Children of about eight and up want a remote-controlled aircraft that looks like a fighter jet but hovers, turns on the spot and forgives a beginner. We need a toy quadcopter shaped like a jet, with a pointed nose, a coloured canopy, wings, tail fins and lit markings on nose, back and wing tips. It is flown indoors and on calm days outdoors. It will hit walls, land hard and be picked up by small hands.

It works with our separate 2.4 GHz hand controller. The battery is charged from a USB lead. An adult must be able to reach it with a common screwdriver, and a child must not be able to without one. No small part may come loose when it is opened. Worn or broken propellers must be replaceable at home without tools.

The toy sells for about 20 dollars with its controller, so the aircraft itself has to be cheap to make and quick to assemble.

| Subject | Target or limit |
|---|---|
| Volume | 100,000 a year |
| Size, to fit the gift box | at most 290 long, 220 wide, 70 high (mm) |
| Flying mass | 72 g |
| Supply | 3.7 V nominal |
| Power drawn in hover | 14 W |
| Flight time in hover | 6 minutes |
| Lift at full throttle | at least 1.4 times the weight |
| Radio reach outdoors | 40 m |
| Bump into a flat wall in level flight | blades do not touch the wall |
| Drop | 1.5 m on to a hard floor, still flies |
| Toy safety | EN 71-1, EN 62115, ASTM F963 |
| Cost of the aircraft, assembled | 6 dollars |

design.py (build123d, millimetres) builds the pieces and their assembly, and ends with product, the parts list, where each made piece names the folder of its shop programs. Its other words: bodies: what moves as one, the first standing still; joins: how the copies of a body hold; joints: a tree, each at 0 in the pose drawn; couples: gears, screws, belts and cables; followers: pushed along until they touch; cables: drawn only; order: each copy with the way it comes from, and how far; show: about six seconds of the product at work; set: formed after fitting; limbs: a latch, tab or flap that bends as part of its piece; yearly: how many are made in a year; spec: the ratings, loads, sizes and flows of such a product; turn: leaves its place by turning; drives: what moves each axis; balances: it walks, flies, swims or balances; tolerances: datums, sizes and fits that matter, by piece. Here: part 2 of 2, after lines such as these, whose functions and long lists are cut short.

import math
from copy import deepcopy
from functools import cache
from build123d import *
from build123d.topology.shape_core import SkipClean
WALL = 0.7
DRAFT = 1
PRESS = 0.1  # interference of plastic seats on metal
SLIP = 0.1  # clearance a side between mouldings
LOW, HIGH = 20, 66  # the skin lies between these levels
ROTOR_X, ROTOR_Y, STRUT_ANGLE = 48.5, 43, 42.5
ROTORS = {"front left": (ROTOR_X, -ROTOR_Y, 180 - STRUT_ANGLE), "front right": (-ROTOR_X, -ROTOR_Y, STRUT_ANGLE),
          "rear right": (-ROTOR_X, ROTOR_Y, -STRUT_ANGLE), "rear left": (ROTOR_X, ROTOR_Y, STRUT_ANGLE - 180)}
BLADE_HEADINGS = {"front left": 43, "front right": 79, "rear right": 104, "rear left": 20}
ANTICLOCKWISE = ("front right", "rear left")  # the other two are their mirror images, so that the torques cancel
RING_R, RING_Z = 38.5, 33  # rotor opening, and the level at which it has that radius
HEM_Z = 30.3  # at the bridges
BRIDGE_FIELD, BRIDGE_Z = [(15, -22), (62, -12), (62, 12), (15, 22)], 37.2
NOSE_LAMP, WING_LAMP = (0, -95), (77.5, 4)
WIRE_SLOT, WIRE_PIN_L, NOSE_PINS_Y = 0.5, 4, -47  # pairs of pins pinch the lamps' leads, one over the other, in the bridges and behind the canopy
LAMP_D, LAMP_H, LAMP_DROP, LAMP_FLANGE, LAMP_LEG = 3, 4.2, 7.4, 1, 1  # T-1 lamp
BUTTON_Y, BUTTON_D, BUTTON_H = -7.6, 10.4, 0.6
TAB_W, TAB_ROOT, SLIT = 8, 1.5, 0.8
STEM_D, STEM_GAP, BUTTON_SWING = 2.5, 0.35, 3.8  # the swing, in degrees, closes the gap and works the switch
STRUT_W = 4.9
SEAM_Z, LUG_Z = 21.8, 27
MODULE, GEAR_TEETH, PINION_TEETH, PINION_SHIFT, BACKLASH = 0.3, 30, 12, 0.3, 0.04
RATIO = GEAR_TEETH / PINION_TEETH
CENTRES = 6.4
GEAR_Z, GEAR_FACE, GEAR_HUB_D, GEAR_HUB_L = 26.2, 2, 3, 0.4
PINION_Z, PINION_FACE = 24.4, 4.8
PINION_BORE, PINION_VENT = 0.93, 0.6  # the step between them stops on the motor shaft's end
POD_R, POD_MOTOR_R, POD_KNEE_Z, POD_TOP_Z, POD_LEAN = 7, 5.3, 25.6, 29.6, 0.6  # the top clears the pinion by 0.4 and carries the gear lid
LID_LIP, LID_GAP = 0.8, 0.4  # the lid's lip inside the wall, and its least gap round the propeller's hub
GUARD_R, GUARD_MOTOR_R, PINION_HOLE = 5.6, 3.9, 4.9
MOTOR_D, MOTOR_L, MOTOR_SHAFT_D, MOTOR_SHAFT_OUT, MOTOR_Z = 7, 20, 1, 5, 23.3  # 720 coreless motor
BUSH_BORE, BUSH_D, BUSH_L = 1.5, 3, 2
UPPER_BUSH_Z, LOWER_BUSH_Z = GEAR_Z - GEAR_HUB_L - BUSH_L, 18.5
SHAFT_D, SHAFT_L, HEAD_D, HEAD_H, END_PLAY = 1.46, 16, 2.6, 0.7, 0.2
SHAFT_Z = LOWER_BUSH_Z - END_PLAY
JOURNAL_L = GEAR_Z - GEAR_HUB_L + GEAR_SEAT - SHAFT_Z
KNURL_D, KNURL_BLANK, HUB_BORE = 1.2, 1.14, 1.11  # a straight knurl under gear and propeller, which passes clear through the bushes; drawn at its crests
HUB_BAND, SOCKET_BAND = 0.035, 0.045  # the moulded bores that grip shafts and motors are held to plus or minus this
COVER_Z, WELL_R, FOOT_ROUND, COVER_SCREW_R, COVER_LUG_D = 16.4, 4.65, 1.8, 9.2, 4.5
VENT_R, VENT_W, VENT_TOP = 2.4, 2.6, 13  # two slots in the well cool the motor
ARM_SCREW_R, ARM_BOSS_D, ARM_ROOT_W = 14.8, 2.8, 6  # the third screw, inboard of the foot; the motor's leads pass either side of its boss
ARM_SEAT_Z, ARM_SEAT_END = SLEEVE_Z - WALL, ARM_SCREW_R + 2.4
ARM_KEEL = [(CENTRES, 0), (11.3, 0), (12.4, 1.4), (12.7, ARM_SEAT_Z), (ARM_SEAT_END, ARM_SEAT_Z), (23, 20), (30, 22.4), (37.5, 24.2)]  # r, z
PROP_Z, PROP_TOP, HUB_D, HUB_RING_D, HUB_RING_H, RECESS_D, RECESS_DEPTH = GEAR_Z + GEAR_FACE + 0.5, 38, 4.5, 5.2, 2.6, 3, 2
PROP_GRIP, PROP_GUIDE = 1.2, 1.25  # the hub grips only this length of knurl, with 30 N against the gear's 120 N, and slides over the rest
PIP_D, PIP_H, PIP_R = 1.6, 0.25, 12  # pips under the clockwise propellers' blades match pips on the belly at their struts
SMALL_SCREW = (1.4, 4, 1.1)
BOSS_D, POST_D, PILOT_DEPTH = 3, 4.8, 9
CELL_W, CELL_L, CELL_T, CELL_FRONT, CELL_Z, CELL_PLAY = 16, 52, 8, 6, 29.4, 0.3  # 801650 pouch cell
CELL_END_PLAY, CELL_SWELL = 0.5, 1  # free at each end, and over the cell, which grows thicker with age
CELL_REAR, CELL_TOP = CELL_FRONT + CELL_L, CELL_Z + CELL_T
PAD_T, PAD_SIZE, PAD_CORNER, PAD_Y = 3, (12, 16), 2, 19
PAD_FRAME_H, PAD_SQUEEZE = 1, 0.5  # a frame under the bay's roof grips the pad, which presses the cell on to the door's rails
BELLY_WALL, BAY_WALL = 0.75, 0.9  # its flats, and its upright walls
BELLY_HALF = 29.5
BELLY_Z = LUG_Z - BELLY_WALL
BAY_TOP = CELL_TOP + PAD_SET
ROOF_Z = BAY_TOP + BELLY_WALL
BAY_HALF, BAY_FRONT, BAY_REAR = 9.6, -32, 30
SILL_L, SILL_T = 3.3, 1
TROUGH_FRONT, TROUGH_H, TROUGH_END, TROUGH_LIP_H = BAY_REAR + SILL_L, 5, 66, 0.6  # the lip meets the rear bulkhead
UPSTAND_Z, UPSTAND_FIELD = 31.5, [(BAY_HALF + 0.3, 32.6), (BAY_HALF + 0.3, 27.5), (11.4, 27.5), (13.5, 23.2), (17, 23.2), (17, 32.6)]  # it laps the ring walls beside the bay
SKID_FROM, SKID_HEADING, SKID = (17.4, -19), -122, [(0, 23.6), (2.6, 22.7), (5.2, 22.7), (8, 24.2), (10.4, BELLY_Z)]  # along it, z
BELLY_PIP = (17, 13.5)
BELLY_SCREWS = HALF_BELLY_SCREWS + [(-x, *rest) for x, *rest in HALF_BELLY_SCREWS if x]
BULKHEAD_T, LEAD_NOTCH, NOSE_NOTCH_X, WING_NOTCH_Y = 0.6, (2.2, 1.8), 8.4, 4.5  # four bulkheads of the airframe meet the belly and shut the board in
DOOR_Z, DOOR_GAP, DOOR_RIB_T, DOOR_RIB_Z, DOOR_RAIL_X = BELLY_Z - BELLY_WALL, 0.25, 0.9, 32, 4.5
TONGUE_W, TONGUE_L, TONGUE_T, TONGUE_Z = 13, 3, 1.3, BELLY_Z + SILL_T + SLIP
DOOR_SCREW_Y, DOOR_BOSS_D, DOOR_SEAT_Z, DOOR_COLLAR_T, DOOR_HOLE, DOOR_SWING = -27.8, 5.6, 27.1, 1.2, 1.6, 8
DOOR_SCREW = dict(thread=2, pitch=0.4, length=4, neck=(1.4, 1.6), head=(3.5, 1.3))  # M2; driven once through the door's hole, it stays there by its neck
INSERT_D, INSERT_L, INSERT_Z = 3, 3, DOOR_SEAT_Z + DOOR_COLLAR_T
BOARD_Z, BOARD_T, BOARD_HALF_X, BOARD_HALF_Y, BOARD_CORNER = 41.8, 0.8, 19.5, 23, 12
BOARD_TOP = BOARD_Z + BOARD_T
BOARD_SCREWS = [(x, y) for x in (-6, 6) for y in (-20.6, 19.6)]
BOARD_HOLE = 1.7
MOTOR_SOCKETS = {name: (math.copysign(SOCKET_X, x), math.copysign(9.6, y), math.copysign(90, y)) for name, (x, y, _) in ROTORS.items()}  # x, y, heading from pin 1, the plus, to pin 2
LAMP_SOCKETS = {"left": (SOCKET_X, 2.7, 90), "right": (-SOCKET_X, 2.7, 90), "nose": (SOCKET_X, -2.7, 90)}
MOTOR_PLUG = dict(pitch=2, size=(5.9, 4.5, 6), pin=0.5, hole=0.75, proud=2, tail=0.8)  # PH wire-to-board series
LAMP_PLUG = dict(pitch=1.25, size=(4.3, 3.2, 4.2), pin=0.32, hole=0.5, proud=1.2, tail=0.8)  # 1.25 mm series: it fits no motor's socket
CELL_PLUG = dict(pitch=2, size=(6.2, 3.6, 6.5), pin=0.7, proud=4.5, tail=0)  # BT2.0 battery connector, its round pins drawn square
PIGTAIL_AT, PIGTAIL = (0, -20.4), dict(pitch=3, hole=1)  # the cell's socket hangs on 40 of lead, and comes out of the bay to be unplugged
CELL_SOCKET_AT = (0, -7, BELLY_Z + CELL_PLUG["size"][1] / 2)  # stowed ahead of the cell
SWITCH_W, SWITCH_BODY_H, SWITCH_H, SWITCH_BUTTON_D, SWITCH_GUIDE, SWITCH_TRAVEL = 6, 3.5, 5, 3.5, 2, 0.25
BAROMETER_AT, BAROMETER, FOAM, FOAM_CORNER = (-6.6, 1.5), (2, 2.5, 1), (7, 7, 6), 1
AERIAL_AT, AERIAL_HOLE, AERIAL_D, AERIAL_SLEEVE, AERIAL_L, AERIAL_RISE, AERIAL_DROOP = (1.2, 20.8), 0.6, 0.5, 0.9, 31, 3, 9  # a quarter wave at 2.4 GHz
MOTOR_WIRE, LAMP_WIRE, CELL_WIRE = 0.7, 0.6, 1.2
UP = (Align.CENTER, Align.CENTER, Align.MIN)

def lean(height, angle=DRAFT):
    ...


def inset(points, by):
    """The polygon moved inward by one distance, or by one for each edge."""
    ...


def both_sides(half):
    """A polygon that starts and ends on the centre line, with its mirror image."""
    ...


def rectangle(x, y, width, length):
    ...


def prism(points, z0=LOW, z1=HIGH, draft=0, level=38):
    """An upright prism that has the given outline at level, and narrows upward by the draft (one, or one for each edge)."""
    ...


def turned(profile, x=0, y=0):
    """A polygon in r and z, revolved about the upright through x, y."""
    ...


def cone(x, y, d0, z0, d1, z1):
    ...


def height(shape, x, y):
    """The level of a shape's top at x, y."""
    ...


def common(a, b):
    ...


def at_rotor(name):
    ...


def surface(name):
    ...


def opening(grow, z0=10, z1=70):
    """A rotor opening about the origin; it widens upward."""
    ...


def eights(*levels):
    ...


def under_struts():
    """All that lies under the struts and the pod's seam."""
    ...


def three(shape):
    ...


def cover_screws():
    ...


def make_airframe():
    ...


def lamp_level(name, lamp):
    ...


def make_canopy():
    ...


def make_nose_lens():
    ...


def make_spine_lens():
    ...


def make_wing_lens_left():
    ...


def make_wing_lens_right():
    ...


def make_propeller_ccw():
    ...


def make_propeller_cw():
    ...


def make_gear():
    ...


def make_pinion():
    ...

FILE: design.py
@cache
def make_gear_lid():
    """It lies on the wall round both wheels, with a lip inside; its edge is melted to the wall at three points."""
    foot, r, motor_r = POD_TOP_Z - LID_LIP, POD_R - POD_LEAN, POD_MOTOR_R - POD_LEAN
    lip = lambda by, z: (GUARD_R - SLIP - by, GUARD_MOTOR_R - SLIP - by, z)
    with BuildPart() as lid:
        add(eights((r, motor_r, POD_TOP_Z), (r - 0.02, motor_r - 0.02, POD_TOP_Z + WALL)))
        add(eights(lip(0.03, foot), lip(0, POD_TOP_Z + 0.1)))
        add(eights(lip(0.55, foot - 0.2), lip(0.6, POD_TOP_Z)), mode=Mode.SUBTRACT)
        add(cone(0, 0, HUB_D + 2 * LID_GAP, foot - 0.5, HUB_D + 2 * LID_GAP + 0.1, POD_TOP_Z + WALL + 0.5), mode=Mode.SUBTRACT)
    return lid.part


def make_rotor_shaft():
    with BuildPart() as shaft:
        Cylinder(KNURL_D / 2, SHAFT_L, align=UP)
        chamfer(shaft.edges().group_by(Axis.Z)[-1], 0.2)
        Cylinder(SHAFT_D / 2, JOURNAL_L, align=UP)
        with Locations((0, 0, -HEAD_H)):
            Cylinder(HEAD_D / 2, HEAD_H, align=UP)
        fillet(shaft.edges().group_by(Axis.Z)[0], 0.2)
    return shaft.part


# ======== Motor cover: cup under the pod, well that serves as a foot, and arm that closes the wire channel

def cover_body(depth):
    wall = WALL * depth
    keel = ARM_KEEL + [(ARM_KEEL[-1][0] + 0.2, 30), (CENTRES, 30)]
    keel = inset(keel, [wall] * (len(ARM_KEEL) - 1) + [-depth, 0, 0])
    with BuildPart() as body:
        with BuildSketch(Plane.XZ) as well:
            Polygon((0, wall), (WELL_R - wall - lean(COVER_Z), wall), (WELL_R - wall, COVER_Z + 1), (0, COVER_Z + 1), align=None)
            fillet(well.vertices().group_by(Axis.Y)[0].sort_by(Axis.X)[-1], FOOT_ROUND - wall)
        add(Pos(CENTRES, 0) * revolve(axis=Axis.Z, mode=Mode.PRIVATE))
        add(eights((POD_R - 0.15 - wall, POD_MOTOR_R - 0.15 - wall, COVER_Z + wall), (POD_R - wall, POD_MOTOR_R - wall, SEAM_Z + 1)))
        arm = Solid.extrude(Face(Wire.make_polygon([(r, -4, z) for r, z in keel])), (0, 8, 0))
        side = [(2, ARM_ROOT_W / 2), (ARM_SEAT_END, ARM_ROOT_W / 2), (24, STRUT_W / 2), (42, STRUT_W / 2)]
        add(common(arm, prism([(r, y - wall) for r, y in side] + [(r, wall - y) for r, y in side[::-1]], -1, 31, -DRAFT, SEAM_Z)))
    return body.part


def cover_vents():
    slot = prism(rectangle(VENT_R + 2, 0, 4, VENT_W), -1, VENT_TOP, DRAFT, 0)
    return [Pos(CENTRES, 0) * vent for vent in three(slot)[1:]]


@cache
def make_motor_cover():
    size, _, _ = SMALL_SCREW
    lug = cone(COVER_SCREW_R, 0, COVER_LUG_D - 0.2, COVER_Z, COVER_LUG_D, SEAM_Z + 1) + prism(rectangle(POD_R + 0.8, 0, 3, 3.2), COVER_Z, SEAM_Z + 1, -DRAFT, SEAM_Z)
    # three ledges centre the motor's lower end and keep it in its socket
    can, rim = MOTOR_D / 2 + 0.02, MOTOR_Z - MOTOR_L - 2 * SLIP
    steps = [(can - 1.1, WALL / 2), (WELL_R, WALL / 2), (WELL_R, rim + 2.8), (can + 0.3, rim + 2.8), (can, rim + 2), (can, rim), (can - 1.1, rim)]
    ledge = Solid.extrude(Face(Wire.make_polygon([(r, -0.6, z) for r, z in steps])), (0, 1.2, 0))
    with BuildPart() as cover:
        add([cover_body(0), *three(lug)[1:]])
        add([cover_body(1), *cover_vents()], mode=Mode.SUBTRACT)
        add([common(Pos(CENTRES, 0) * Rot(0, 0, 60) * rib, cover_body(0.5)) for rib in three(ledge)])
        add([turned([(0, COVER_Z), (size + 0.2, COVER_Z), (size + 0.1, SEAM_Z - WALL), (size / 2 + 0.1, SEAM_Z - WALL), (size / 2 + 0.1, SEAM_Z + 2), (0, SEAM_Z + 2)], x, y)
             for x, y in cover_screws()], mode=Mode.SUBTRACT)
        add(cone(ARM_SCREW_R, 0, size + 0.2, COVER_Z, size + 0.2, SEAM_Z), mode=Mode.SUBTRACT)
        add(under_struts(), mode=Mode.INTERSECT)
    return cover.part


# ======== Belly and battery door

def span(half, y0, y1):
    """A rectangle about the centre line."""
    return rectangle(0, (y0 + y1) / 2, 2 * half, y1 - y0)


def bay(depth):
    """The battery bay from outside (0) or the room in it (1); it is open downward."""
    wall, roof = BAY_WALL * (1 - depth), BELLY_WALL * (1 - depth)
    return prism(span(BAY_HALF + wall, BAY_FRONT - wall, BAY_REAR), BELLY_Z, BAY_TOP + roof, [DRAFT, DRAFT, 3 * DRAFT, DRAFT], BELLY_Z)


def trough_room():
    """The room over the sill, which funnels the cell into its trough, and the trough itself; both are open upward."""
    funnel = [(0, BAY_REAR - 2), (BAY_HALF - 0.4, BAY_REAR - 2), (BAY_HALF - 0.4, BAY_REAR), (CELL_W / 2 + CELL_PLAY, TROUGH_FRONT), (0, TROUGH_FRONT)]
    return [prism(both_sides(funnel), BELLY_Z + SILL_T, HIGH, -DRAFT, CELL_Z), prism(span(CELL_W / 2 + CELL_PLAY, BAY_REAR, TROUGH_END), CELL_Z, HIGH, -DRAFT, CELL_Z)]


def post(x, y, base, z, depth):
    """A hollow post that reaches up to a boss of the airframe; its screw lies inside."""
    d = POST_D - 2 * WALL * depth
    return cone(x, y, d + 2 * lean(z - base + depth), base - depth, d, z - WALL * depth)


def ring_walls():
    """The rotor openings with their walls and some play."""
    return [Pos(x, y) * opening(WALL + 1.5 * SLIP) for x, y, _ in ROTORS.values()]


def skid():
    """A fin that guards the door's front corner."""
    outline = Face(Wire.make_polygon([(run, -1, z) for run, z in [(0, BELLY_Z), *SKID]]))
    blade = common(Solid.extrude(outline, (0, 2, 0)), prism(rectangle(10, 0, 20, WALL + 0.1), LOW, BELLY_Z, -DRAFT, BELLY_Z))
    return Location((*SKID_FROM, 0), (0, 0, SKID_HEADING)) * blade


@cache
def make_belly():
    size, inner, (wide, deep, _) = SMALL_SCREW[0], CELL_W / 2 + CELL_PLAY, CELL_PLUG["size"]
    with BuildPart() as belly:
        with BuildSketch(Plane.XY.offset(BELLY_Z)):
            Polygon(*span(BELLY_HALF, BAY_FRONT - BAY_WALL, TROUGH_FRONT + BAY_WALL), align=None)
            with GridLocations(2 * ROTOR_X, 2 * ROTOR_Y, 2, 2):
                Circle(RING_R, mode=Mode.SUBTRACT)
        extrude(amount=BELLY_WALL)
        # trough for the cell's tail, and upstands that close the gaps under the airframe
        walls = [prism(span(BAY_HALF + WALL - 0.1, BAY_REAR - 1, TROUGH_FRONT + BAY_WALL), BELLY_Z, CELL_Z + TROUGH_H, [0, DRAFT, 0, DRAFT], BELLY_Z),
                 prism(both_sides([(0, TROUGH_FRONT), (13, TROUGH_FRONT), (13, CELL_REAR + 1), (3, TROUGH_END), (0, TROUGH_END)]), CELL_Z - BELLY_WALL, CELL_Z),
                 prism(span(inner + BAY_WALL + 0.1, TROUGH_FRONT, CELL_REAR - 0.5), CELL_Z, CELL_Z + TROUGH_H, DRAFT, CELL_Z),
                 *(prism([(a * x, b * y) for x, y in UPSTAND_FIELD], LUG_Z, UPSTAND_Z, DRAFT, LUG_Z) for a in (-1, 1) for b in (-1, 1)),
                 *(prism(rectangle(a * (BELLY_HALF - WALL / 2 - 0.1), 0, WALL + 0.1, 22), LUG_Z, HEM_Z - 2 * SLIP, DRAFT / 2, LUG_Z) for a in (-1, 1))]
        add([Part(wall.solids()) - ring_walls() for wall in walls])
        add(trough_room(), mode=Mode.SUBTRACT)
        add(prism(span(inner + BAY_WALL, CELL_REAR + CELL_END_PLAY, CELL_REAR + CELL_END_PLAY + WALL), CELL_Z, CELL_Z + TROUGH_LIP_H, DRAFT, CELL_Z))
        add([bay(0), skid(), mirror(skid(), Plane.YZ, mode=Mode.PRIVATE)])
        add(bay(1), mode=Mode.SUBTRACT)
        with BuildSketch(Plane.XY.offset(BAY_TOP)), Locations((0, PAD_Y)):
            for grow, mode in ((BAY_WALL, Mode.ADD), (0, Mode.SUBTRACT)):
                RectangleRounded(*(side - PAD_SQUEEZE + 2 * grow for side in PAD_SIZE), PAD_CORNER - PAD_SQUEEZE / 2 + grow, mode=mode)
        extrude(amount=-PAD_FRAME_H)
        # window through which the cell's socket passes, and boss for the insert
        with Locations((*PIGTAIL_AT, BAY_TOP)):
            Box(wide + 1.2, deep + 1.2, BELLY_WALL, align=UP, mode=Mode.SUBTRACT)
        add(cone(0, DOOR_SCREW_Y, DOOR_BOSS_D - 0.2, INSERT_Z, DOOR_BOSS_D, BAY_TOP))
        add(turned([(0, INSERT_Z), (INSERT_D / 2, INSERT_Z), (INSERT_D / 2, INSERT_Z + INSERT_L + 1), (DOOR_BOSS_D / 2 - 1, INSERT_Z + INSERT_L + 1),
                    (DOOR_BOSS_D / 2 - 0.8, ROOF_Z), (0, ROOF_Z)], 0, DOOR_SCREW_Y), mode=Mode.SUBTRACT)
        # posts to the airframe, each with a rim that centres it on its boss
        for x, y, base, z in BELLY_SCREWS:
            add(post(x, y, base, z + WALL, 0))
            add([post(x, y, base, z, 1), cone(x, y, BOSS_D + 2 * SLIP, z, BOSS_D + 4 * SLIP, z + WALL), cone(x, y, size + 0.2, base, size + 0.2, z)], mode=Mode.SUBTRACT)
        with Locations(*[(math.copysign(BELLY_PIP[0], x), math.copysign(BELLY_PIP[1], y), BELLY_Z - PIP_H) for name, (x, y, _) in ROTORS.items() if name not in ANTICLOCKWISE]):
            Cylinder(PIP_D / 2, PIP_H, align=UP)
    return belly.part


def tongue_plan():
    return span(TONGUE_W / 2, BAY_REAR - DOOR_GAP, BAY_REAR + TONGUE_L)


@cache
def make_battery_door():
    half, front, rear, stop = BAY_HALF - DOOR_GAP, BAY_FRONT + DOOR_GAP + SLIP, BAY_REAR - DOOR_GAP, CELL_FRONT - CELL_END_PLAY
    rib = lambda plan, top: prism(plan, BELLY_Z, top, DRAFT / 2, (BELLY_Z + top) / 2)
    with BuildPart() as door:
        with BuildSketch(Plane.XY.offset(DOOR_Z)) as plate:
            Polygon(*span(BAY_HALF + BAY_WALL, BAY_FRONT - BAY_WALL, rear), align=None)
            fillet(plate.vertices().group_by(Axis.Y)[0], 1)
        extrude(amount=BELLY_WALL)
        # edge ribs beside the cell, a stop ahead of it, and two rails under it
        add(rib(span(half, front, rear - SLIP), DOOR_RIB_Z) - prism(span(half - DOOR_RIB_T, front + DOOR_RIB_T, BAY_REAR), BELLY_Z, HIGH, -DRAFT / 2, CELL_Z))
        add(rib(span(half - 0.3, stop - DOOR_RIB_T, stop), DOOR_RIB_Z))
        add([rib(rectangle(x, (stop + rear) / 2 - 0.3, DOOR_RIB_T, rear - stop), CELL_Z) for x in (-DOOR_RAIL_X, DOOR_RAIL_X)])
        # the tongue reaches over the sill
        add(prism(span(half - 0.3, rear - 1, rear), BELLY_Z, TONGUE_Z + TONGUE_T))
        with BuildSketch(Plane.YZ):
            tip = BAY_REAR + TONGUE_L
            Polygon((rear, TONGUE_Z), (tip - 0.5, TONGUE_Z), (tip, TONGUE_Z + 0.4), (tip, TONGUE_Z + TONGUE_T), (rear, TONGUE_Z + TONGUE_T), align=None)
        extrude(amount=TONGUE_W / 2, both=True)
        # collar of the captive screw, tied to the ribs
        with BuildSketch(Plane.XY.offset(BELLY_Z)):
            with Locations((0, DOOR_SCREW_Y)):
                Circle(DOOR_BOSS_D / 2)
                Rectangle(2 * half - 0.6, 1)
                Rectangle(DOOR_BOSS_D - 2, DOOR_SCREW_Y - front - 0.3, align=(Align.CENTER, Align.MAX))
        extrude(amount=INSERT_Z - BELLY_Z)
        recess = DOOR_SCREW["head"][0] / 2 + 0.2
        add(turned([(0, DOOR_Z), (recess + 0.1, DOOR_Z), (recess, DOOR_SEAT_Z), (DOOR_HOLE / 2, DOOR_SEAT_Z), (DOOR_HOLE / 2, INSERT_Z), (0, INSERT_Z)], 0, DOOR_SCREW_Y), mode=Mode.SUBTRACT)
    return door.part


def make_cell_pad():
    with BuildPart() as pad:
        with BuildSketch():
            RectangleRounded(*PAD_SIZE, PAD_CORNER)
        extrude(amount=PAD_T)
    return pad.part


def make_barometer_foam():
    with BuildPart() as foam:
        with BuildSketch():
            RectangleRounded(*FOAM[:2], FOAM_CORNER)
        extrude(amount=FOAM[2])
    return foam.part


# ======== Flight board

def board_outline():
    x, y, c = BOARD_HALF_X, BOARD_HALF_Y, BOARD_CORNER
    return [(x, c - y), (x, y - c), (x - c, y), (c - x, y), (-x, y - c), (-x, c - y), (c - x, -y), (x - c, -y)]


def pins(x, y, heading, plug):
    """Where the two pins of a socket stand."""
    return [(x + s * plug["pitch"] * math.cos(math.radians(heading)), y + s * plug["pitch"] * math.sin(math.radians(heading))) for s in (-0.5, 0.5)]


def make_flight_board():
    with BuildPart() as board:
        with BuildSketch():
            Polygon(*board_outline(), align=None)
            holes = [(BOARD_SCREWS, BOARD_HOLE), ([AERIAL_AT], AERIAL_HOLE), (pins(*PIGTAIL_AT, 0, PIGTAIL), PIGTAIL["hole"]),
                     *((pins(*place, plug), plug["hole"]) for sockets, plug in ((MOTOR_SOCKETS, MOTOR_PLUG), (LAMP_SOCKETS, LAMP_PLUG)) for place in sockets.values())]
            for places, d in holes:
                with Locations(*places):
                    Circle(d / 2, mode=Mode.SUBTRACT)
        extrude(amount=BOARD_T)
    return board.part


# ======== Bought parts

def make_motor_can():
    with BuildPart() as can:
        with Locations((0, 0, -MOTOR_L)):
            Cylinder(MOTOR_D / 2, MOTOR_L, align=UP)
        fillet(can.edges().group_by(Axis.Z)[-1], 0.4)
        Cylinder(1.25, 0.5, align=UP)  # front bearing
        with Locations((0, 0, -MOTOR_L)):
            Cylinder(MOTOR_D / 2 - 0.5, 0.8, mode=Mode.SUBTRACT)  # the brush cap lies inside the rim
        with Locations((0, 0, 0.5)):
            Hole(MOTOR_SHAFT_D / 2 + 0.03, MOTOR_L - 1.5)
    return can.part


def make_motor_shaft():
    with BuildPart() as shaft:
        with Locations((0, 0, 3 - MOTOR_L)):
            Cylinder(MOTOR_SHAFT_D / 2, MOTOR_SHAFT_OUT + MOTOR_L - 3, align=UP)
        chamfer(shaft.edges().group_by(Axis.Z)[-1], 0.1)
    return shaft.part


def make_bush():
    with BuildPart() as bush:
        Cylinder(BUSH_D / 2, BUSH_L, align=UP)
        Hole(BUSH_BORE / 2)
        chamfer(bush.edges().filter_by(GeomType.CIRCLE), 0.1)
    return bush.part


def make_tapping_screw(size, length, _):
    with BuildPart() as screw:
        with BuildSketch(Plane.XZ):
            Polygon((0, -length), (0.1 * size, -length), (size / 2, 0.8 * size - length), (size / 2, 0), (0.95 * size, 0), (0.95 * size, 0.48 * size),
                    (0.66 * size, 0.83 * size), (0, 0.83 * size), align=None)
        revolve(axis=Axis.Z)
        with Locations((0, 0, 0.4 * size)):
            for angle in (0, 90):
                Box(size, 0.22 * size, size, rotation=(0, 0, angle), align=UP, mode=Mode.SUBTRACT)
    return screw.part


def make_door_screw():
    (neck_d, neck_l), (head_d, head_h), r, length = DOOR_SCREW["neck"], DOOR_SCREW["head"], DOOR_SCREW["thread"] / 2, DOOR_SCREW["length"]
    with BuildPart() as screw:
        with BuildSketch(Plane.XZ):
            Polygon((0, -length), (r - 0.25, -length), (r, 0.25 - length), (r, -neck_l), (neck_d / 2, -neck_l), (neck_d / 2, 0), (head_d / 2, 0),
                    (head_d / 2, 0.55 * head_h), (0.35 * head_d, head_h), (0, head_h), align=None)
        revolve(axis=Axis.Z)
        with Locations((0, 0, 0.4 * head_h)):
            for angle in (0, 90):
                Box(2 * r, 0.4 * r, head_h, rotation=(0, 0, angle), align=UP, mode=Mode.SUBTRACT)
    return screw.part


def make_door_insert():
    with BuildPart() as insert:
        with Locations((0, 0, -INSERT_L)):
            Cylinder(INSERT_D / 2, INSERT_L, align=UP)
        Hole(DOOR_SCREW["thread"] / 2)
    return insert.part


def make_lamp():
    """The top of its flange lies on z = 0."""
    with BuildPart() as lamp:
        Cylinder(LAMP_D / 2, LAMP_H, align=UP)
        fillet(lamp.edges().group_by(Axis.Z)[-1], 1.4)
        with Locations((0, 0, -LAMP_FLANGE)):
            Cylinder(LAMP_D / 2 + 0.4, LAMP_FLANGE, align=UP)
        with Locations(*[(0, y, -LAMP_FLANGE - LAMP_LEG) for y in (-1.27, 1.27)]):
            Cylinder(0.55, LAMP_LEG, align=UP)  # sleeves over its legs
    return lamp.part


def make_socket(plug):
    (w, d, h), pin = plug["size"], plug["pin"]
    with BuildPart() as socket:
        Box(w, d, h, align=UP)
        with Locations((0, 0, 1)):
            Box(w - 0.9, d - 0.9, h, align=UP, mode=Mode.SUBTRACT)
        with Locations((0, d / 2, 1)):
            Box(1, 1, h, align=UP, mode=Mode.SUBTRACT)  # keyway
        foot = -BOARD_T - plug["tail"] if plug["tail"] else 0
        with Locations(*[(x, y, foot) for x, y in pins(0, 0, 0, plug)]):
            Box(pin, pin, h - 1 - foot, align=UP)
    return socket.part


def make_plug(plug):
    """It is drawn seated, in its socket's coordinates."""
    (w, d, h), pin = plug["size"], plug["pin"]
    with BuildPart() as body:
        with Locations((0, 0, 1)):
            Box(w - 0.88, d - 0.88, h - 1 + plug["proud"], align=UP)
        chamfer(body.edges().group_by(Axis.Z)[0], 0.2)
        with Locations((0, d / 2 - 0.5, 1.4)):
            Box(0.9, 1, h - 1.4 + plug["proud"], align=UP)  # key
        with Locations(*[(x, y, 1) for x, y in pins(0, 0, 0, plug)]):
            Box(pin, pin, h - 1.6, align=UP, mode=Mode.SUBTRACT)
    return body.part


def make_switch_body():
    with BuildPart() as body:
        Box(SWITCH_W, SWITCH_W, SWITCH_BODY_H, align=UP)
        with Locations((0, 0, SWITCH_BODY_H)):
            Hole(SWITCH_BUTTON_D / 2 + 0.03, SWITCH_GUIDE + 2 * SWITCH_TRAVEL)
        with GridLocations(SWITCH_W + 1.5, 4.5, 2, 2):
            Box(1.5, 0.7, 0.3, align=UP)  # solder legs
    return body.part


def make_switch_button():
    with BuildPart() as button:
        with Locations((0, 0, SWITCH_BODY_H - SWITCH_GUIDE)):
            Cylinder(SWITCH_BUTTON_D / 2, SWITCH_H - SWITCH_BODY_H + SWITCH_GUIDE, align=UP)
        chamfer(button.edges().group_by(Axis.Z)[-1], 0.15)
    return button.part


def make_barometer():
    with BuildPart() as sensor:
        Box(*BAROMETER, align=UP)
    return sensor.part


def make_aerial():
    """Insulated wire. It rises from the board's top face, z = 0, and bends aft under the spine."""
    run = AERIAL_L - AERIAL_RISE
    with BuildPart() as aerial:
        with BuildLine(Plane.YZ):
            FilletPolyline((0, 0), (0, AERIAL_RISE), (run, AERIAL_RISE - lean(run, AERIAL_DROOP)), radius=2)
        with BuildSketch():
            Circle(AERIAL_SLEEVE / 2)
        sweep()
        with Locations((0, 0, -BOARD_T - 0.3)):
            Cylinder(AERIAL_D / 2, BOARD_T + 0.3, align=UP)  # its stripped end
    return aerial.part


def make_cell():
    """Its leads leave the taped end, at y = 0."""
    with BuildPart() as cell:
        with Locations((0, 4, 0)):
            Box(CELL_W, CELL_L - 4, CELL_T, align=(Align.CENTER, Align.MIN, Align.MIN))
        fillet(cell.edges().filter_by(Axis.Y), 0.3 * CELL_T)
        with Locations((0, 0, 0.1 * CELL_T)):
            Box(CELL_W - 1.5, 4, 0.8 * CELL_T, align=(Align.CENTER, Align.MIN, Align.MIN))  # protection board under tape
    return cell.part


# ======== Assembly

def spot(place, x, y, z):
    return list((place * Pos(x, y, z)).position)


def way(place, x, y, z):
    return list(Vector(spot(place, x, y, z)) - place.position)

def lamp_places():
    nose_z, wing_z = lamp_level("ledge", NOSE_LAMP), lamp_level("aft", WING_LAMP)
    return [Location((*NOSE_LAMP, nose_z), (0, 0, 90)), Pos(*WING_LAMP, wing_z), Pos(-WING_LAMP[0], WING_LAMP[1], wing_z)]


def cable(d, colour, points):
    return {"d": d, "finish": f"{colour} plastic", "through": [["airframe", list(p), list(v)] for p, v in points]}


def plug_end(plug):
    """The level at which the leads leave a plug under the board."""
    return BOARD_Z - plug["size"][2] - plug["proud"]


def motor_leads(name):
    """From the brush cap, up the cover's channel, past the boss, along the inboard strut, through the ring wall and up into the plug.
    The mesh reverses the motor: an anticlockwise rotor has a clockwise motor, with red and blue leads."""
    place, by_boss = at_rotor(name), (ARM_BOSS_D + MOTOR_WIRE) / 2 + 0.05
    path = [(CENTRES - 0.8, 0.45, MOTOR_Z - MOTOR_L + 0.4, 0, -1), (8.1, 0.45, 1.3, 1, 0), (10.7, 0.45, 3.9, 0, 1), (10.9, 1.3, 12, 0, 1), (11, by_boss - 0.1, 17.4, 0, 1),
            (13.8, by_boss, 20.2, 1, 0), (16, by_boss, 20.3, 1, 0.1), (22, 0.45, 22.8, 0.9, 0.44), (29, 0.45, 26, 0.93, 0.36), (37, 0.45, 28.4, 1, 0), (41, 0.45, 28.4, 1, 0)]
    poles = pins(*MOTOR_SOCKETS[name], MOTOR_PLUG)
    colours = dict(zip(poles, ("red", "blue") if name in ANTICLOCKWISE else ("white", "black")))
    across = lambda pole: Vector(pole).dot(Vector(way(place, 0, 1, 0)))
    return [cable(MOTOR_WIRE, colours[pole], [*((spot(place, r, side * y, z), way(place, dr, 0, dz)) for r, y, z, dr, dz in path), ((*pole, plug_end(MOTOR_PLUG)), (0, 0, 1))])
            for side, pole in zip((-1, 1), sorted(poles, key=across))]


def lamp_leads():
    """To the wing tips inside the bridges, and to the nose beside the bay and under the crown; each pair is pinched between two pins."""
    nose, wing, _ = (place.position.Z - LAMP_FLANGE - LAMP_LEG for place in lamp_places())
    leads, end, grip = [], plug_end(LAMP_PLUG), 0.55 * WIRE_PIN_L
    wing_z, nose_z = BRIDGE_Z - grip, height(surface("crown"), 0, NOSE_PINS_Y) - grip
    for s, colour in ((-1, "red"), (1, "black")):
        pole, pair = s * LAMP_PLUG["pitch"] / 2, s * 0.35
        for m in (1, -1):
            (x, y, _), (lamp_x, lamp_y) = LAMP_SOCKETS["left"], WING_LAMP
            path = [(x, y + pole, end, 0, -1), (x + 5, 4 + pair, 30.6, 1, 0), (25, WING_NOTCH_Y + pair, 31, 1, 0), (BELLY_HALF + 1, WING_NOTCH_Y + pair, 31.2, 1, 0),
                    (40, 1.5 + pair, 33.5 + pair, 1, 0.3), (ROTOR_X - 2.5, 0, wing_z + pair, 1, 0), (ROTOR_X + 2.5, 0, wing_z + pair, 1, 0),
                    (lamp_x - 2.4, lamp_y + s * 1.27, wing - 2.2, 1, 0), (lamp_x, lamp_y + s * 1.27, wing, 0, 1)]
            leads.append(cable(LAMP_WIRE, colour, [((m * a, b, c), (m * da, 0, dc)) for a, b, c, da, dc in path]))
        (x, y, _), notch = LAMP_SOCKETS["nose"], (NOSE_NOTCH_X + 1.1 + pair, ROOF_Z + 1)
        path = [(x, y + pole, end, 0, -1), (11.6 + pair, y - 4, 31.6 - pair, -1, 0), (11.4 + pair, -15, 32, -1, 0.2), (12 + pair, -21, 37, -0.6, 1), (11.6 + pair, -26, notch[1], -1, 0),
                (notch[0], BAY_FRONT - 1.5, notch[1], -1, 0), (4 + pair, -39.5, 49, -0.4, 1), (0, NOSE_PINS_Y + 1.5, nose_z + pair, -1, 0), (0, NOSE_PINS_Y - 1, nose_z + pair, -1, 0),
                (3.2 + pair, -57, 54.5 + pair, -1, -0.4), (1.5 + pair, -76, 47, -1, -0.6), (s * 1.27, NOSE_LAMP[1] + 3, nose - 2.4, -1, 0), (s * 1.27, NOSE_LAMP[1], nose, 0, 1)]
        leads.append(cable(LAMP_WIRE, colour, [((a, b, c), (0, db, dc)) for a, b, c, db, dc in path]))
    return leads


def cell_leads():
    """The pigtail from the board to the socket, and the cell's own leads to the plug: each is folded once, ahead of the cell."""
    (_, y, z), pin, r = CELL_SOCKET_AT, CELL_PLUG["pitch"] / 2, 3.3 * CELL_WIRE
    plug_y, top, pad_x, pad_y = y - CELL_PLUG["size"][2] - CELL_PLUG["proud"], z + 2 * r, PIGTAIL["pitch"] / 2, PIGTAIL_AT[1]
    out_x, out_z = pin + r * math.sqrt(2), z + r * math.sqrt(2)
    pigtail = [(pad_x, pad_y, BOARD_Z, 0, 0, -1), (pad_x, pad_y, top + r, 0, 0, -1), (pad_x, pad_y + r, top, 0, 1, 0), (pin, y + 4, top, 0, 1, 0),
               (pin, y + 4 + r, z + r, 0, 0, -1), (pin, y + 4, z, 0, -1, 0), (pin, y, z, 0, -1, 0)]
    leads = [(pin, plug_y, z, 0, -1, 0), ((pin + out_x) / 2, plug_y - r, (z + out_z) / 2, 1, 0, 1), (out_x, plug_y, out_z, 0, 1, 0), (out_x - 1, CELL_FRONT, CELL_Z + CELL_T / 2, 0, 1, 0)]
    return [cable(CELL_WIRE, colour, [((s * a, b, c), (s * da, db, dc)) for a, b, c, da, db, dc in path]) for path in (pigtail, leads) for s, colour in ((1, "red"), (-1, "black"))]


if __name__ == "__main__":
    FLIP = Rot(180, 0, 0)
    pods = [at_rotor(name) for name in ROTORS]
    motors = lambda anticlockwise: [at_rotor(name) * Pos(CENTRES, 0, MOTOR_Z) for name in ROTORS if (name in ANTICLOCKWISE) == anticlockwise]
    hung = lambda sockets: [Location((x, y, BOARD_Z), (0, 0, heading)) * FLIP for x, y, heading in sockets.values()]
    stowed = Location(CELL_SOCKET_AT, (90, 0, 0))
    blades = {name: Location((*ROTORS[name][:2], 0), (0, 0, BLADE_HEADINGS[name])) for name in ROTORS}
    bush, shaft, can, spindle, lamp, ccw, cw = make_bush(), make_rotor_shaft(), make_motor_can(), make_motor_shaft(), make_lamp(), make_propeller_ccw(), make_propeller_cw()
    small_screw = make_tapping_screw(*SMALL_SCREW)
    socket, plug, lamp_socket, lamp_plug = make_socket(MOTOR_PLUG), make_plug(MOTOR_PLUG), make_socket(LAMP_PLUG), make_plug(LAMP_PLUG)
    assembly = Compound(children=[
        Location() * make_airframe(),  # Airframe-1
        Location() * make_canopy(),  # Canopy-1
        Location() * make_nose_lens(),  # Nose lens-1
        Location() * make_spine_lens(),  # Spine lens-1
        Location() * make_wing_lens_left(),  # Wing lens left-1
        Location() * make_wing_lens_right(),  # Wing lens right-1
        *[place * lamp for place in lamp_places()],  # Lamp
        *[pod * Pos(0, 0, z) * bush for z in (UPPER_BUSH_Z, LOWER_BUSH_Z) for pod in pods],  # Bush
        *[pod * Pos(0, 0, SHAFT_Z) * shaft for pod in pods],  # Rotor shaft
        *[pod * Location((0, 0, GEAR_Z), (0, 0, 180 / GEAR_TEETH)) * make_gear() for pod in pods],  # Gear
        *[place * can for place in motors(True)],  # Motor
        *[place * spindle for place in motors(True)],  # Motor shaft
        *[place * can for place in motors(False)],  # Reverse motor
        *[place * spindle for place in motors(False)],  # Reverse motor shaft
        *[pod * Pos(CENTRES, 0, PINION_Z) * make_pinion() for pod in pods],  # Pinion
        *[pod * make_gear_lid() for pod in pods],  # Gear lid
        *[pod * make_motor_cover() for pod in pods],  # Motor cover
        *[pod * Pos(x, y, SEAM_Z - WALL) * FLIP * small_screw for pod in pods for x, y in cover_screws()],  # Cover screw
        *[pod * Pos(ARM_SCREW_R, 0, ARM_SEAT_Z) * FLIP * small_screw for pod in pods],  # Cover screw
        *[blades[name] * ccw for name in ROTORS if name in ANTICLOCKWISE],  # Propeller CCW
        *[blades[name] * cw for name in ROTORS if name not in ANTICLOCKWISE],  # Propeller CW
        Location() * make_belly(),  # Belly-1
        Pos(0, DOOR_SCREW_Y, INSERT_Z) * FLIP * make_door_insert(),  # Door insert-1
        *[Pos(x, y, z - WALL) * FLIP * small_screw for x, y, _, z in BELLY_SCREWS],  # Belly screw
        Pos(0, 0, BOARD_Z) * make_flight_board(),  # Flight board-1
        *[Pos(x, y, BOARD_Z) * FLIP * small_screw for x, y in BOARD_SCREWS],  # Board screw
        *[place * socket for place in hung(MOTOR_SOCKETS)],  # Lead socket
        *[place * plug for place in hung(MOTOR_SOCKETS)],  # Lead plug
        *[place * lamp_socket for place in hung(LAMP_SOCKETS)],  # Lamp socket
        *[place * lamp_plug for place in hung(LAMP_SOCKETS)],  # Lamp plug
        stowed * make_socket(CELL_PLUG),  # Cell socket-1
        stowed * make_plug(CELL_PLUG),  # Cell plug-1
        Pos(0, BUTTON_Y, BOARD_TOP) * make_switch_body(),  # Power switch-1
        Pos(0, BUTTON_Y, BOARD_TOP) * make_switch_button(),  # Switch button-1
        Pos(*BAROMETER_AT, BOARD_TOP) * make_barometer(),  # Barometer-1
        Pos(*BAROMETER_AT, BOARD_TOP) * make_barometer_foam(),  # Barometer foam-1
        Pos(*AERIAL_AT, BOARD_TOP) * make_aerial(),  # Aerial-1
        Pos(0, CELL_FRONT, CELL_Z) * make_cell(),  # Cell-1
        Pos(0, PAD_Y, BAY_TOP - PAD_T) * make_cell_pad(),  # Cell pad-1
        Location() * make_battery_door(),  # Battery door-1
        Pos(0, DOOR_SCREW_Y, DOOR_SEAT_Z) * FLIP * make_door_screw(),  # Door screw-1
    ])

BLACK, PURPLE, WHITE = "#2b2b2d plastic", "#66339f plastic", "#f4f4f2 plastic"
MOTOR = "coreless motor 7 x 20, knurled shaft 1, 3.7 V, 53000 rpm, clockwise (red and blue leads)"
REVERSE_MOTOR = "coreless motor 7 x 20, knurled shaft 1, 3.7 V, 53000 rpm, anticlockwise (white and black leads)"
SWITCH = "tactile switch 6 x 6 x 5, surface mount, 2.6 N"
MOTORS = ["Reverse motor-1", "Motor-1", "Reverse motor-2", "Motor-2"]
SPINDLES = [name.replace("-", " shaft-") for name in MOTORS]
PROPELLERS = ["Propeller CW-1", "Propeller CCW-1", "Propeller CW-2", "Propeller CCW-2"]
STAKED = ["Canopy-1", "Nose lens-1", "Wing lens left-1", "Wing lens right-1"]
DRIVES = list(enumerate(ROTORS, 1))
ABOVE, BELOW = [0, 0, 1], [0, 0, -1]
copies = lambda piece, last, first=1: [f"{piece}-{k}" for k in range(first, last + 1)]
SOCKETS, PLUGS = (copies(f"Lead {half}", 4) + copies(f"Lamp {half}", 3) for half in ("socket", "plug"))
put = lambda names, side, travel: {"put": names, "from": side, "travel": travel}
spin = lambda turns: {f"rotor {name}": 360 * turns * (1 if name in ANTICLOCKWISE else -1) for name in ROTORS}
moulded = lambda folder, finish, material="PP": {"folder": folder, "material": material, "finish": finish}
tapping = lambda size, length, _: {"bought": f"TAPPING {size}x{length}"}
gripping = lambda d, band, *points: {"features": [{"at": list(point), "d": d, "size": [-band, band]} for point in points]}

product = {
    "name": "Talon fighter toy quadcopter",
    "yearly": 100000,
    "pieces": {
        "Airframe": {**moulded("airframe", BLACK), "set": True},  # impact copolymer
        "Canopy": moulded("canopy", PURPLE),
        # The three light guides of PS are clear, and frosted white only at their windows
        "Nose lens": moulded("nose_lens", WHITE, "PS"),
        "Spine lens": moulded("spine_lens", WHITE),
        "Wing lens left": moulded("wing_lens_left", WHITE, "PS"),
        "Wing lens right": moulded("wing_lens_right", WHITE, "PS"),
        "Gear lid": moulded("gear_lid", BLACK),
        "Motor cover": moulded("motor_cover", BLACK),
        "Belly": moulded("belly", BLACK),
        "Battery door": moulded("battery_door", BLACK),
        "Propeller CCW": moulded("propeller_ccw", PURPLE),
        "Propeller CW": moulded("propeller_cw", PURPLE),
        "Gear": moulded("gear", "#dcdcd8 plastic", "acetal (POM)"),
        "Pinion": moulded("pinion", "#dcdcd8 plastic", "PA6"),
        "Rotor shaft": {"folder": "rotor_shaft", "material": "stainless steel 304", "finish": "steel"},
        "Flight board": {"folder": "flight_board", "material": "FR4", "finish": "#1f6b38 plastic"},
        "Cell pad": {"folder": "cell_pad", "material": "foam", "finish": "dark grey foam"},
        "Barometer foam": {"folder": "barometer_foam", "material": "foam", "finish": "dark grey foam"},
        "Motor": {"bought": MOTOR, "material": "steel, nickel plated", "finish": "nickel", "grams": 3.3},
        "Motor shaft": {"bought": MOTOR, "material": "stainless steel", "finish": "steel", "grams": 0.18},
        "Reverse motor": {"bought": REVERSE_MOTOR, "material": "steel, nickel plated", "finish": "nickel", "grams": 3.3},
        "Reverse motor shaft": {"bought": REVERSE_MOTOR, "material": "stainless steel", "finish": "steel", "grams": 0.18},
        "Bush": {"bought": "sintered bronze bush 1.5 x 3 x 2, oiled", "material": "sintered bronze", "finish": "bronze", "grams": 0.07},
        "Lamp": {"bought": "LED lamp 3 mm, white, 3 V 20 mA, with leads and sleeved legs", "material": "epoxy", "finish": "clear", "grams": 0.12},
        "Cell": {"bought": "lithium pouch cell 801650, 3.7 V, 0.5 Ah, 25C, with protection board and thermistor", "material": "foil pouch", "finish": "aluminium", "grams": 12.5},
        "Lead socket": {"bought": "board socket PH, 2 poles, 2.0 pitch, keyed, 2 A", "material": "pa66", "finish": "white plastic", "grams": 0.12},
        "Lead plug": {"bought": "wire plug PH, 2 poles, 2.0 pitch, keyed, 2 A", "material": "pa66", "finish": "white plastic", "grams": 0.08},
        "Lamp socket": {"bought": "board socket, 2 poles, 1.25 pitch, keyed, 1 A", "material": "pa66", "finish": "white plastic", "grams": 0.06},
        "Lamp plug": {"bought": "wire plug, 2 poles, 1.25 pitch, keyed, 1 A", "material": "pa66", "finish": "white plastic", "grams": 0.04},
        "Cell socket": {"bought": "battery socket BT2.0 on a pigtail of 40, 2 poles, keyed, 9 A", "material": "pa66", "finish": "white plastic", "grams": 0.4},
        "Cell plug": {"bought": "battery plug BT2.0, 2 poles, keyed, 9 A", "material": "pa66", "finish": "white plastic", "grams": 0.18},
        "Power switch": {"bought": SWITCH, "material": "pa6", "finish": "black plastic", "grams": 0.25},
        "Switch button": {"bought": SWITCH, "material": "pom", "finish": "grey plastic", "grams": 0.034},
        "Barometer": {"bought": "pressure sensor BMP280, 3 V", "material": "steel", "finish": "steel", "grams": 0.01},
        "Aerial": {"bought": "wire aerial, 2.4 GHz, 0.5 x 31, stranded and insulated", "material": "copper wire in pvc", "finish": "grey plastic", "grams": 0.07},
        "Cover screw": tapping(*SMALL_SCREW),
        "Board screw": tapping(*SMALL_SCREW),
        "Belly screw": tapping(*SMALL_SCREW),
        "Door screw": {"bought": "captive pan head screw M2 x 4, necked, cross recess", "material": "steel", "finish": "zinc steel", "grams": 0.16,
                       "threads": [{"male": True, "d": DOOR_SCREW["thread"], "pitch": DOOR_SCREW["pitch"], "from": [0, 0, -DOOR_SCREW["neck"][1]], "to": [0, 0, -DOOR_SCREW["length"]]}]},
        "Door insert": {"bought": "INSERT M2x3"},
    },
    "bodies": {
        "airframe": ["Airframe-1"],
        **{f"rotor {name}": [f"Rotor shaft-{k}", f"Gear-{k}", PROPELLERS[k - 1]] for k, name in DRIVES},
        **{f"motor {name}": [SPINDLES[k - 1], f"Pinion-{k}"] for k, name in DRIVES},
        "switch button": ["Switch button-1"],
    },
    "joins": [
        *[["Airframe-1", name, "stake"] for name in STAKED],
        *[[name, "Airframe-1", "weld"] for name in copies("Gear lid", 4)],  # by a hot tip, at three points of the edge
        *[[name, "Airframe-1", "press"] for name in copies("Bush", 8) + MOTORS],
        ["Door insert-1", "Belly-1", "press"],  # set hot
        *[[lamp, lens, "glue"] for lamp, lens in zip(copies("Lamp", 3), ("Nose lens-1", "Wing lens left-1", "Wing lens right-1"))],
        *[[wheel, f"Rotor shaft-{k}", "press"] for k, _ in DRIVES for wheel in (f"Gear-{k}", PROPELLERS[k - 1])],
        *[[f"Pinion-{k}", SPINDLES[k - 1], "press"] for k, _ in DRIVES],
        *[[name, "Flight board-1", "solder"] for name in SOCKETS + ["Power switch-1", "Barometer-1", "Aerial-1"]],
        # The plugs hold by their contacts and pull out by hand
        *[[plug, socket, "press"] for plug, socket in zip(PLUGS + ["Cell plug-1"], SOCKETS + ["Cell socket-1"])],
        ["Barometer foam-1", "Flight board-1", "glue"],  # by its rim only: the sensor's port breathes through the open cells
        ["Cell pad-1", "Belly-1", "press"],
    ],
    "joints": [
        *[{"name": f"rotor {name}", "type": "hinge", "on": "airframe", "moves": f"rotor {name}", "at": spot(at_rotor(name), 0, 0, GEAR_Z), "axis": ABOVE} for name in ROTORS],
        *[{"name": f"motor {name}", "type": "hinge", "on": "airframe", "moves": f"motor {name}", "at": spot(at_rotor(name), CENTRES, 0, MOTOR_Z), "axis": ABOVE} for name in ROTORS],
        {"name": "switch", "type": "slide", "on": "airframe", "moves": "switch button", "at": [0, BUTTON_Y, BOARD_TOP + SWITCH_H], "axis": BELOW, "range": [0, SWITCH_TRAVEL]},
    ],
    "couples": [{"follows": f"motor {name}", "drive": f"rotor {name}", "ratio": -RATIO, "between": [f"Pinion-{k}", f"Gear-{k}"]} for k, name in DRIVES],
    "limbs": [{"name": "power button", "of": "Airframe-1", "box": [[-5.5, BUTTON_Y - 5.5, BOARD_TOP + SWITCH_H], [5.5, TAB_ROOT - 1, 57]],
               "at": [0, TAB_ROOT - 1, 53.2], "axis": [1, 0, 0], "range": [0, BUTTON_SWING]}],
    "followers": [{"joint": "switch", "between": ["Switch button-1", "power button"], "toward": -1}],
    # Motor: 0.65 mN m an ampere, 0.74 ohm, and 0.07 more in switch, shunt, plug and leads. Through 2.5 : 1 a rotor hovers at 10300 rpm, 1.8 mN m and 2.8 V, and lifts 21 g.
    # At 3.7 V it reaches 12500 rpm, 2.7 mN m and 32 g, and at 3.5 V 29 g; the weight lies evenly on the four.
    "drives": [{"joint": f"rotor {name}", "by": [MOTORS[k - 1], SPINDLES[k - 1]], "rated": 0.002, "peak": 0.0027, "speed": 75000, "brake": False} for k, name in DRIVES],
    "balances": True,
    # Rail VBAT: the cell, 3.7 V, 4.4 A in hover and 7.9 A at full throttle when full, by its leads, plug, socket and pigtail to J1. It comes out to be charged.
    # Rail +3V0: regulator U4, 3 V, 30 mA, for controller and radio U1, gyro U2 and barometer U3, all on the board.
    # Motors front left, front right, rear right, rear left: 1.3 A each in hover and 1.95 A at full throttle, from VBAT, switched by Q1 to Q4, by two leads each to J2 to J5.
    # A blocked motor draws 4.6 A: U1 reads the shunts, R31 to R34, and stops all four once one motor has passed 2.5 A, or the two of a side 5 A, for 0.3 s.
    # Lamps in the left wing, right wing and nose: 10 mA each from VBAT, switched by Q5, by two leads each to J6 to J8; two more stand on the board.
    # Power button: SW1 wakes the regulator, which U1 then holds on; a second press drops it, and the gates' pull-downs stop the motors.
    # Aerial: soldered into AE1. There are no brakes, encoders or fans.
    "cables": [*(lead for name in ROTORS for lead in motor_leads(name)), *lamp_leads(), *cell_leads()],
    "order": [
        {"put": ["Airframe-1"]},
        put(STAKED, BELOW, 35),  # on to the straight pegs, which are then staked
        put(copies("Lamp", 3), BELOW, 15),
        put(copies("Bush", 4), ABOVE, 10),
        put(copies("Bush", 8, 5), BELOW, 10),
        put(copies("Rotor shaft", 4), BELOW, 22),
        put(copies("Gear", 4), ABOVE, 14),
        put(copies("Gear lid", 4), ABOVE, 14),  # melted to the pods' walls
        *[step for k, name in DRIVES for step in (
            {"group": f"drive {name}", "steps": [{"put": [MOTORS[k - 1], SPINDLES[k - 1]]}, put([f"Pinion-{k}"], ABOVE, 8)]},
            put([f"@drive {name}"], BELOW, 18))],
        put(copies("Motor cover", 4), BELOW, 28),
        put(copies("Cover screw", 12), BELOW, 24),
        {"group": "board", "steps": [
            {"put": ["Flight board-1"]},
            put(["Barometer-1", "Aerial-1"], ABOVE, 8),
            put(["Power switch-1", "Switch button-1"], ABOVE, 8),
            put(SOCKETS, BELOW, 8),
            put(["Barometer foam-1"], ABOVE, 8)]},
        put(["Spine lens-1"], BELOW, 35),
        put(["@board"], BELOW, 40),
        put(copies("Board screw", 4), BELOW, 25),
        put(PLUGS, BELOW, 15),  # the airframe lies on its back, and all sockets are in the open
        {"group": "belly", "steps": [{"put": ["Belly-1"]}, put(["Door insert-1"], BELOW, 8), put(["Cell pad-1"], BELOW, 16)]},
        put(["@belly"], BELOW, 45),
        put(copies("Belly screw", 5), BELOW, 25),
        {"put": ["Cell-1"], "path": [[0, BAY_REAR - CELL_REAR - CELL_END_PLAY, 0], [0, 0, -25]]},
        {"group": "connector", "steps": [{"put": ["Cell socket-1"]}, put(["Cell plug-1"], [0, -1, 0], 8)]},
        put(["@connector"], BELOW, 20),
        {"put": ["Battery door-1"], "turn": {"at": [0, BAY_REAR, TONGUE_Z], "axis": [1, 0, 0], "angle": DOOR_SWING},
         "path": [[0, -SILL_L, -lean(SILL_L, DOOR_SWING)], [0, 0, -20]]},
        put(["Door screw-1"], BELOW, 12),
        put(PROPELLERS, ABOVE, 30),
    ],
    "tolerances": {
        **{name: gripping(HUB_BORE, HUB_BAND, (0, 0, SHAFT_Z + SHAFT_L - PROP_GRIP / 2)) for name in ("Propeller CCW", "Propeller CW")},
        "Gear": gripping(HUB_BORE, HUB_BAND, (0, 0, GEAR_FACE / 2)),
        "Pinion": gripping(PINION_BORE, HUB_BAND, (0, 0, PINION_FACE / 2)),
        "Airframe": gripping(MOTOR_D - PRESS, SOCKET_BAND, *(spot(at_rotor(name), CENTRES, 0, SEAM_Z) for name in ROTORS)),
    },
    "show": [{"move": {"power button": BUTTON_SWING}, "seconds": 0.4}, {"move": {"power button": 0}, "seconds": 0.3}, {"light": True, "seconds": 0.5},
             {"move": spin(1), "seconds": 1.3}, {"move": spin(9), "seconds": 3.5, "steady": True}],
    "spec": {"size": [259, None, None], "grams": 72, "volts": 3.7, "watts": 14, "run_hours": 0.1},
}
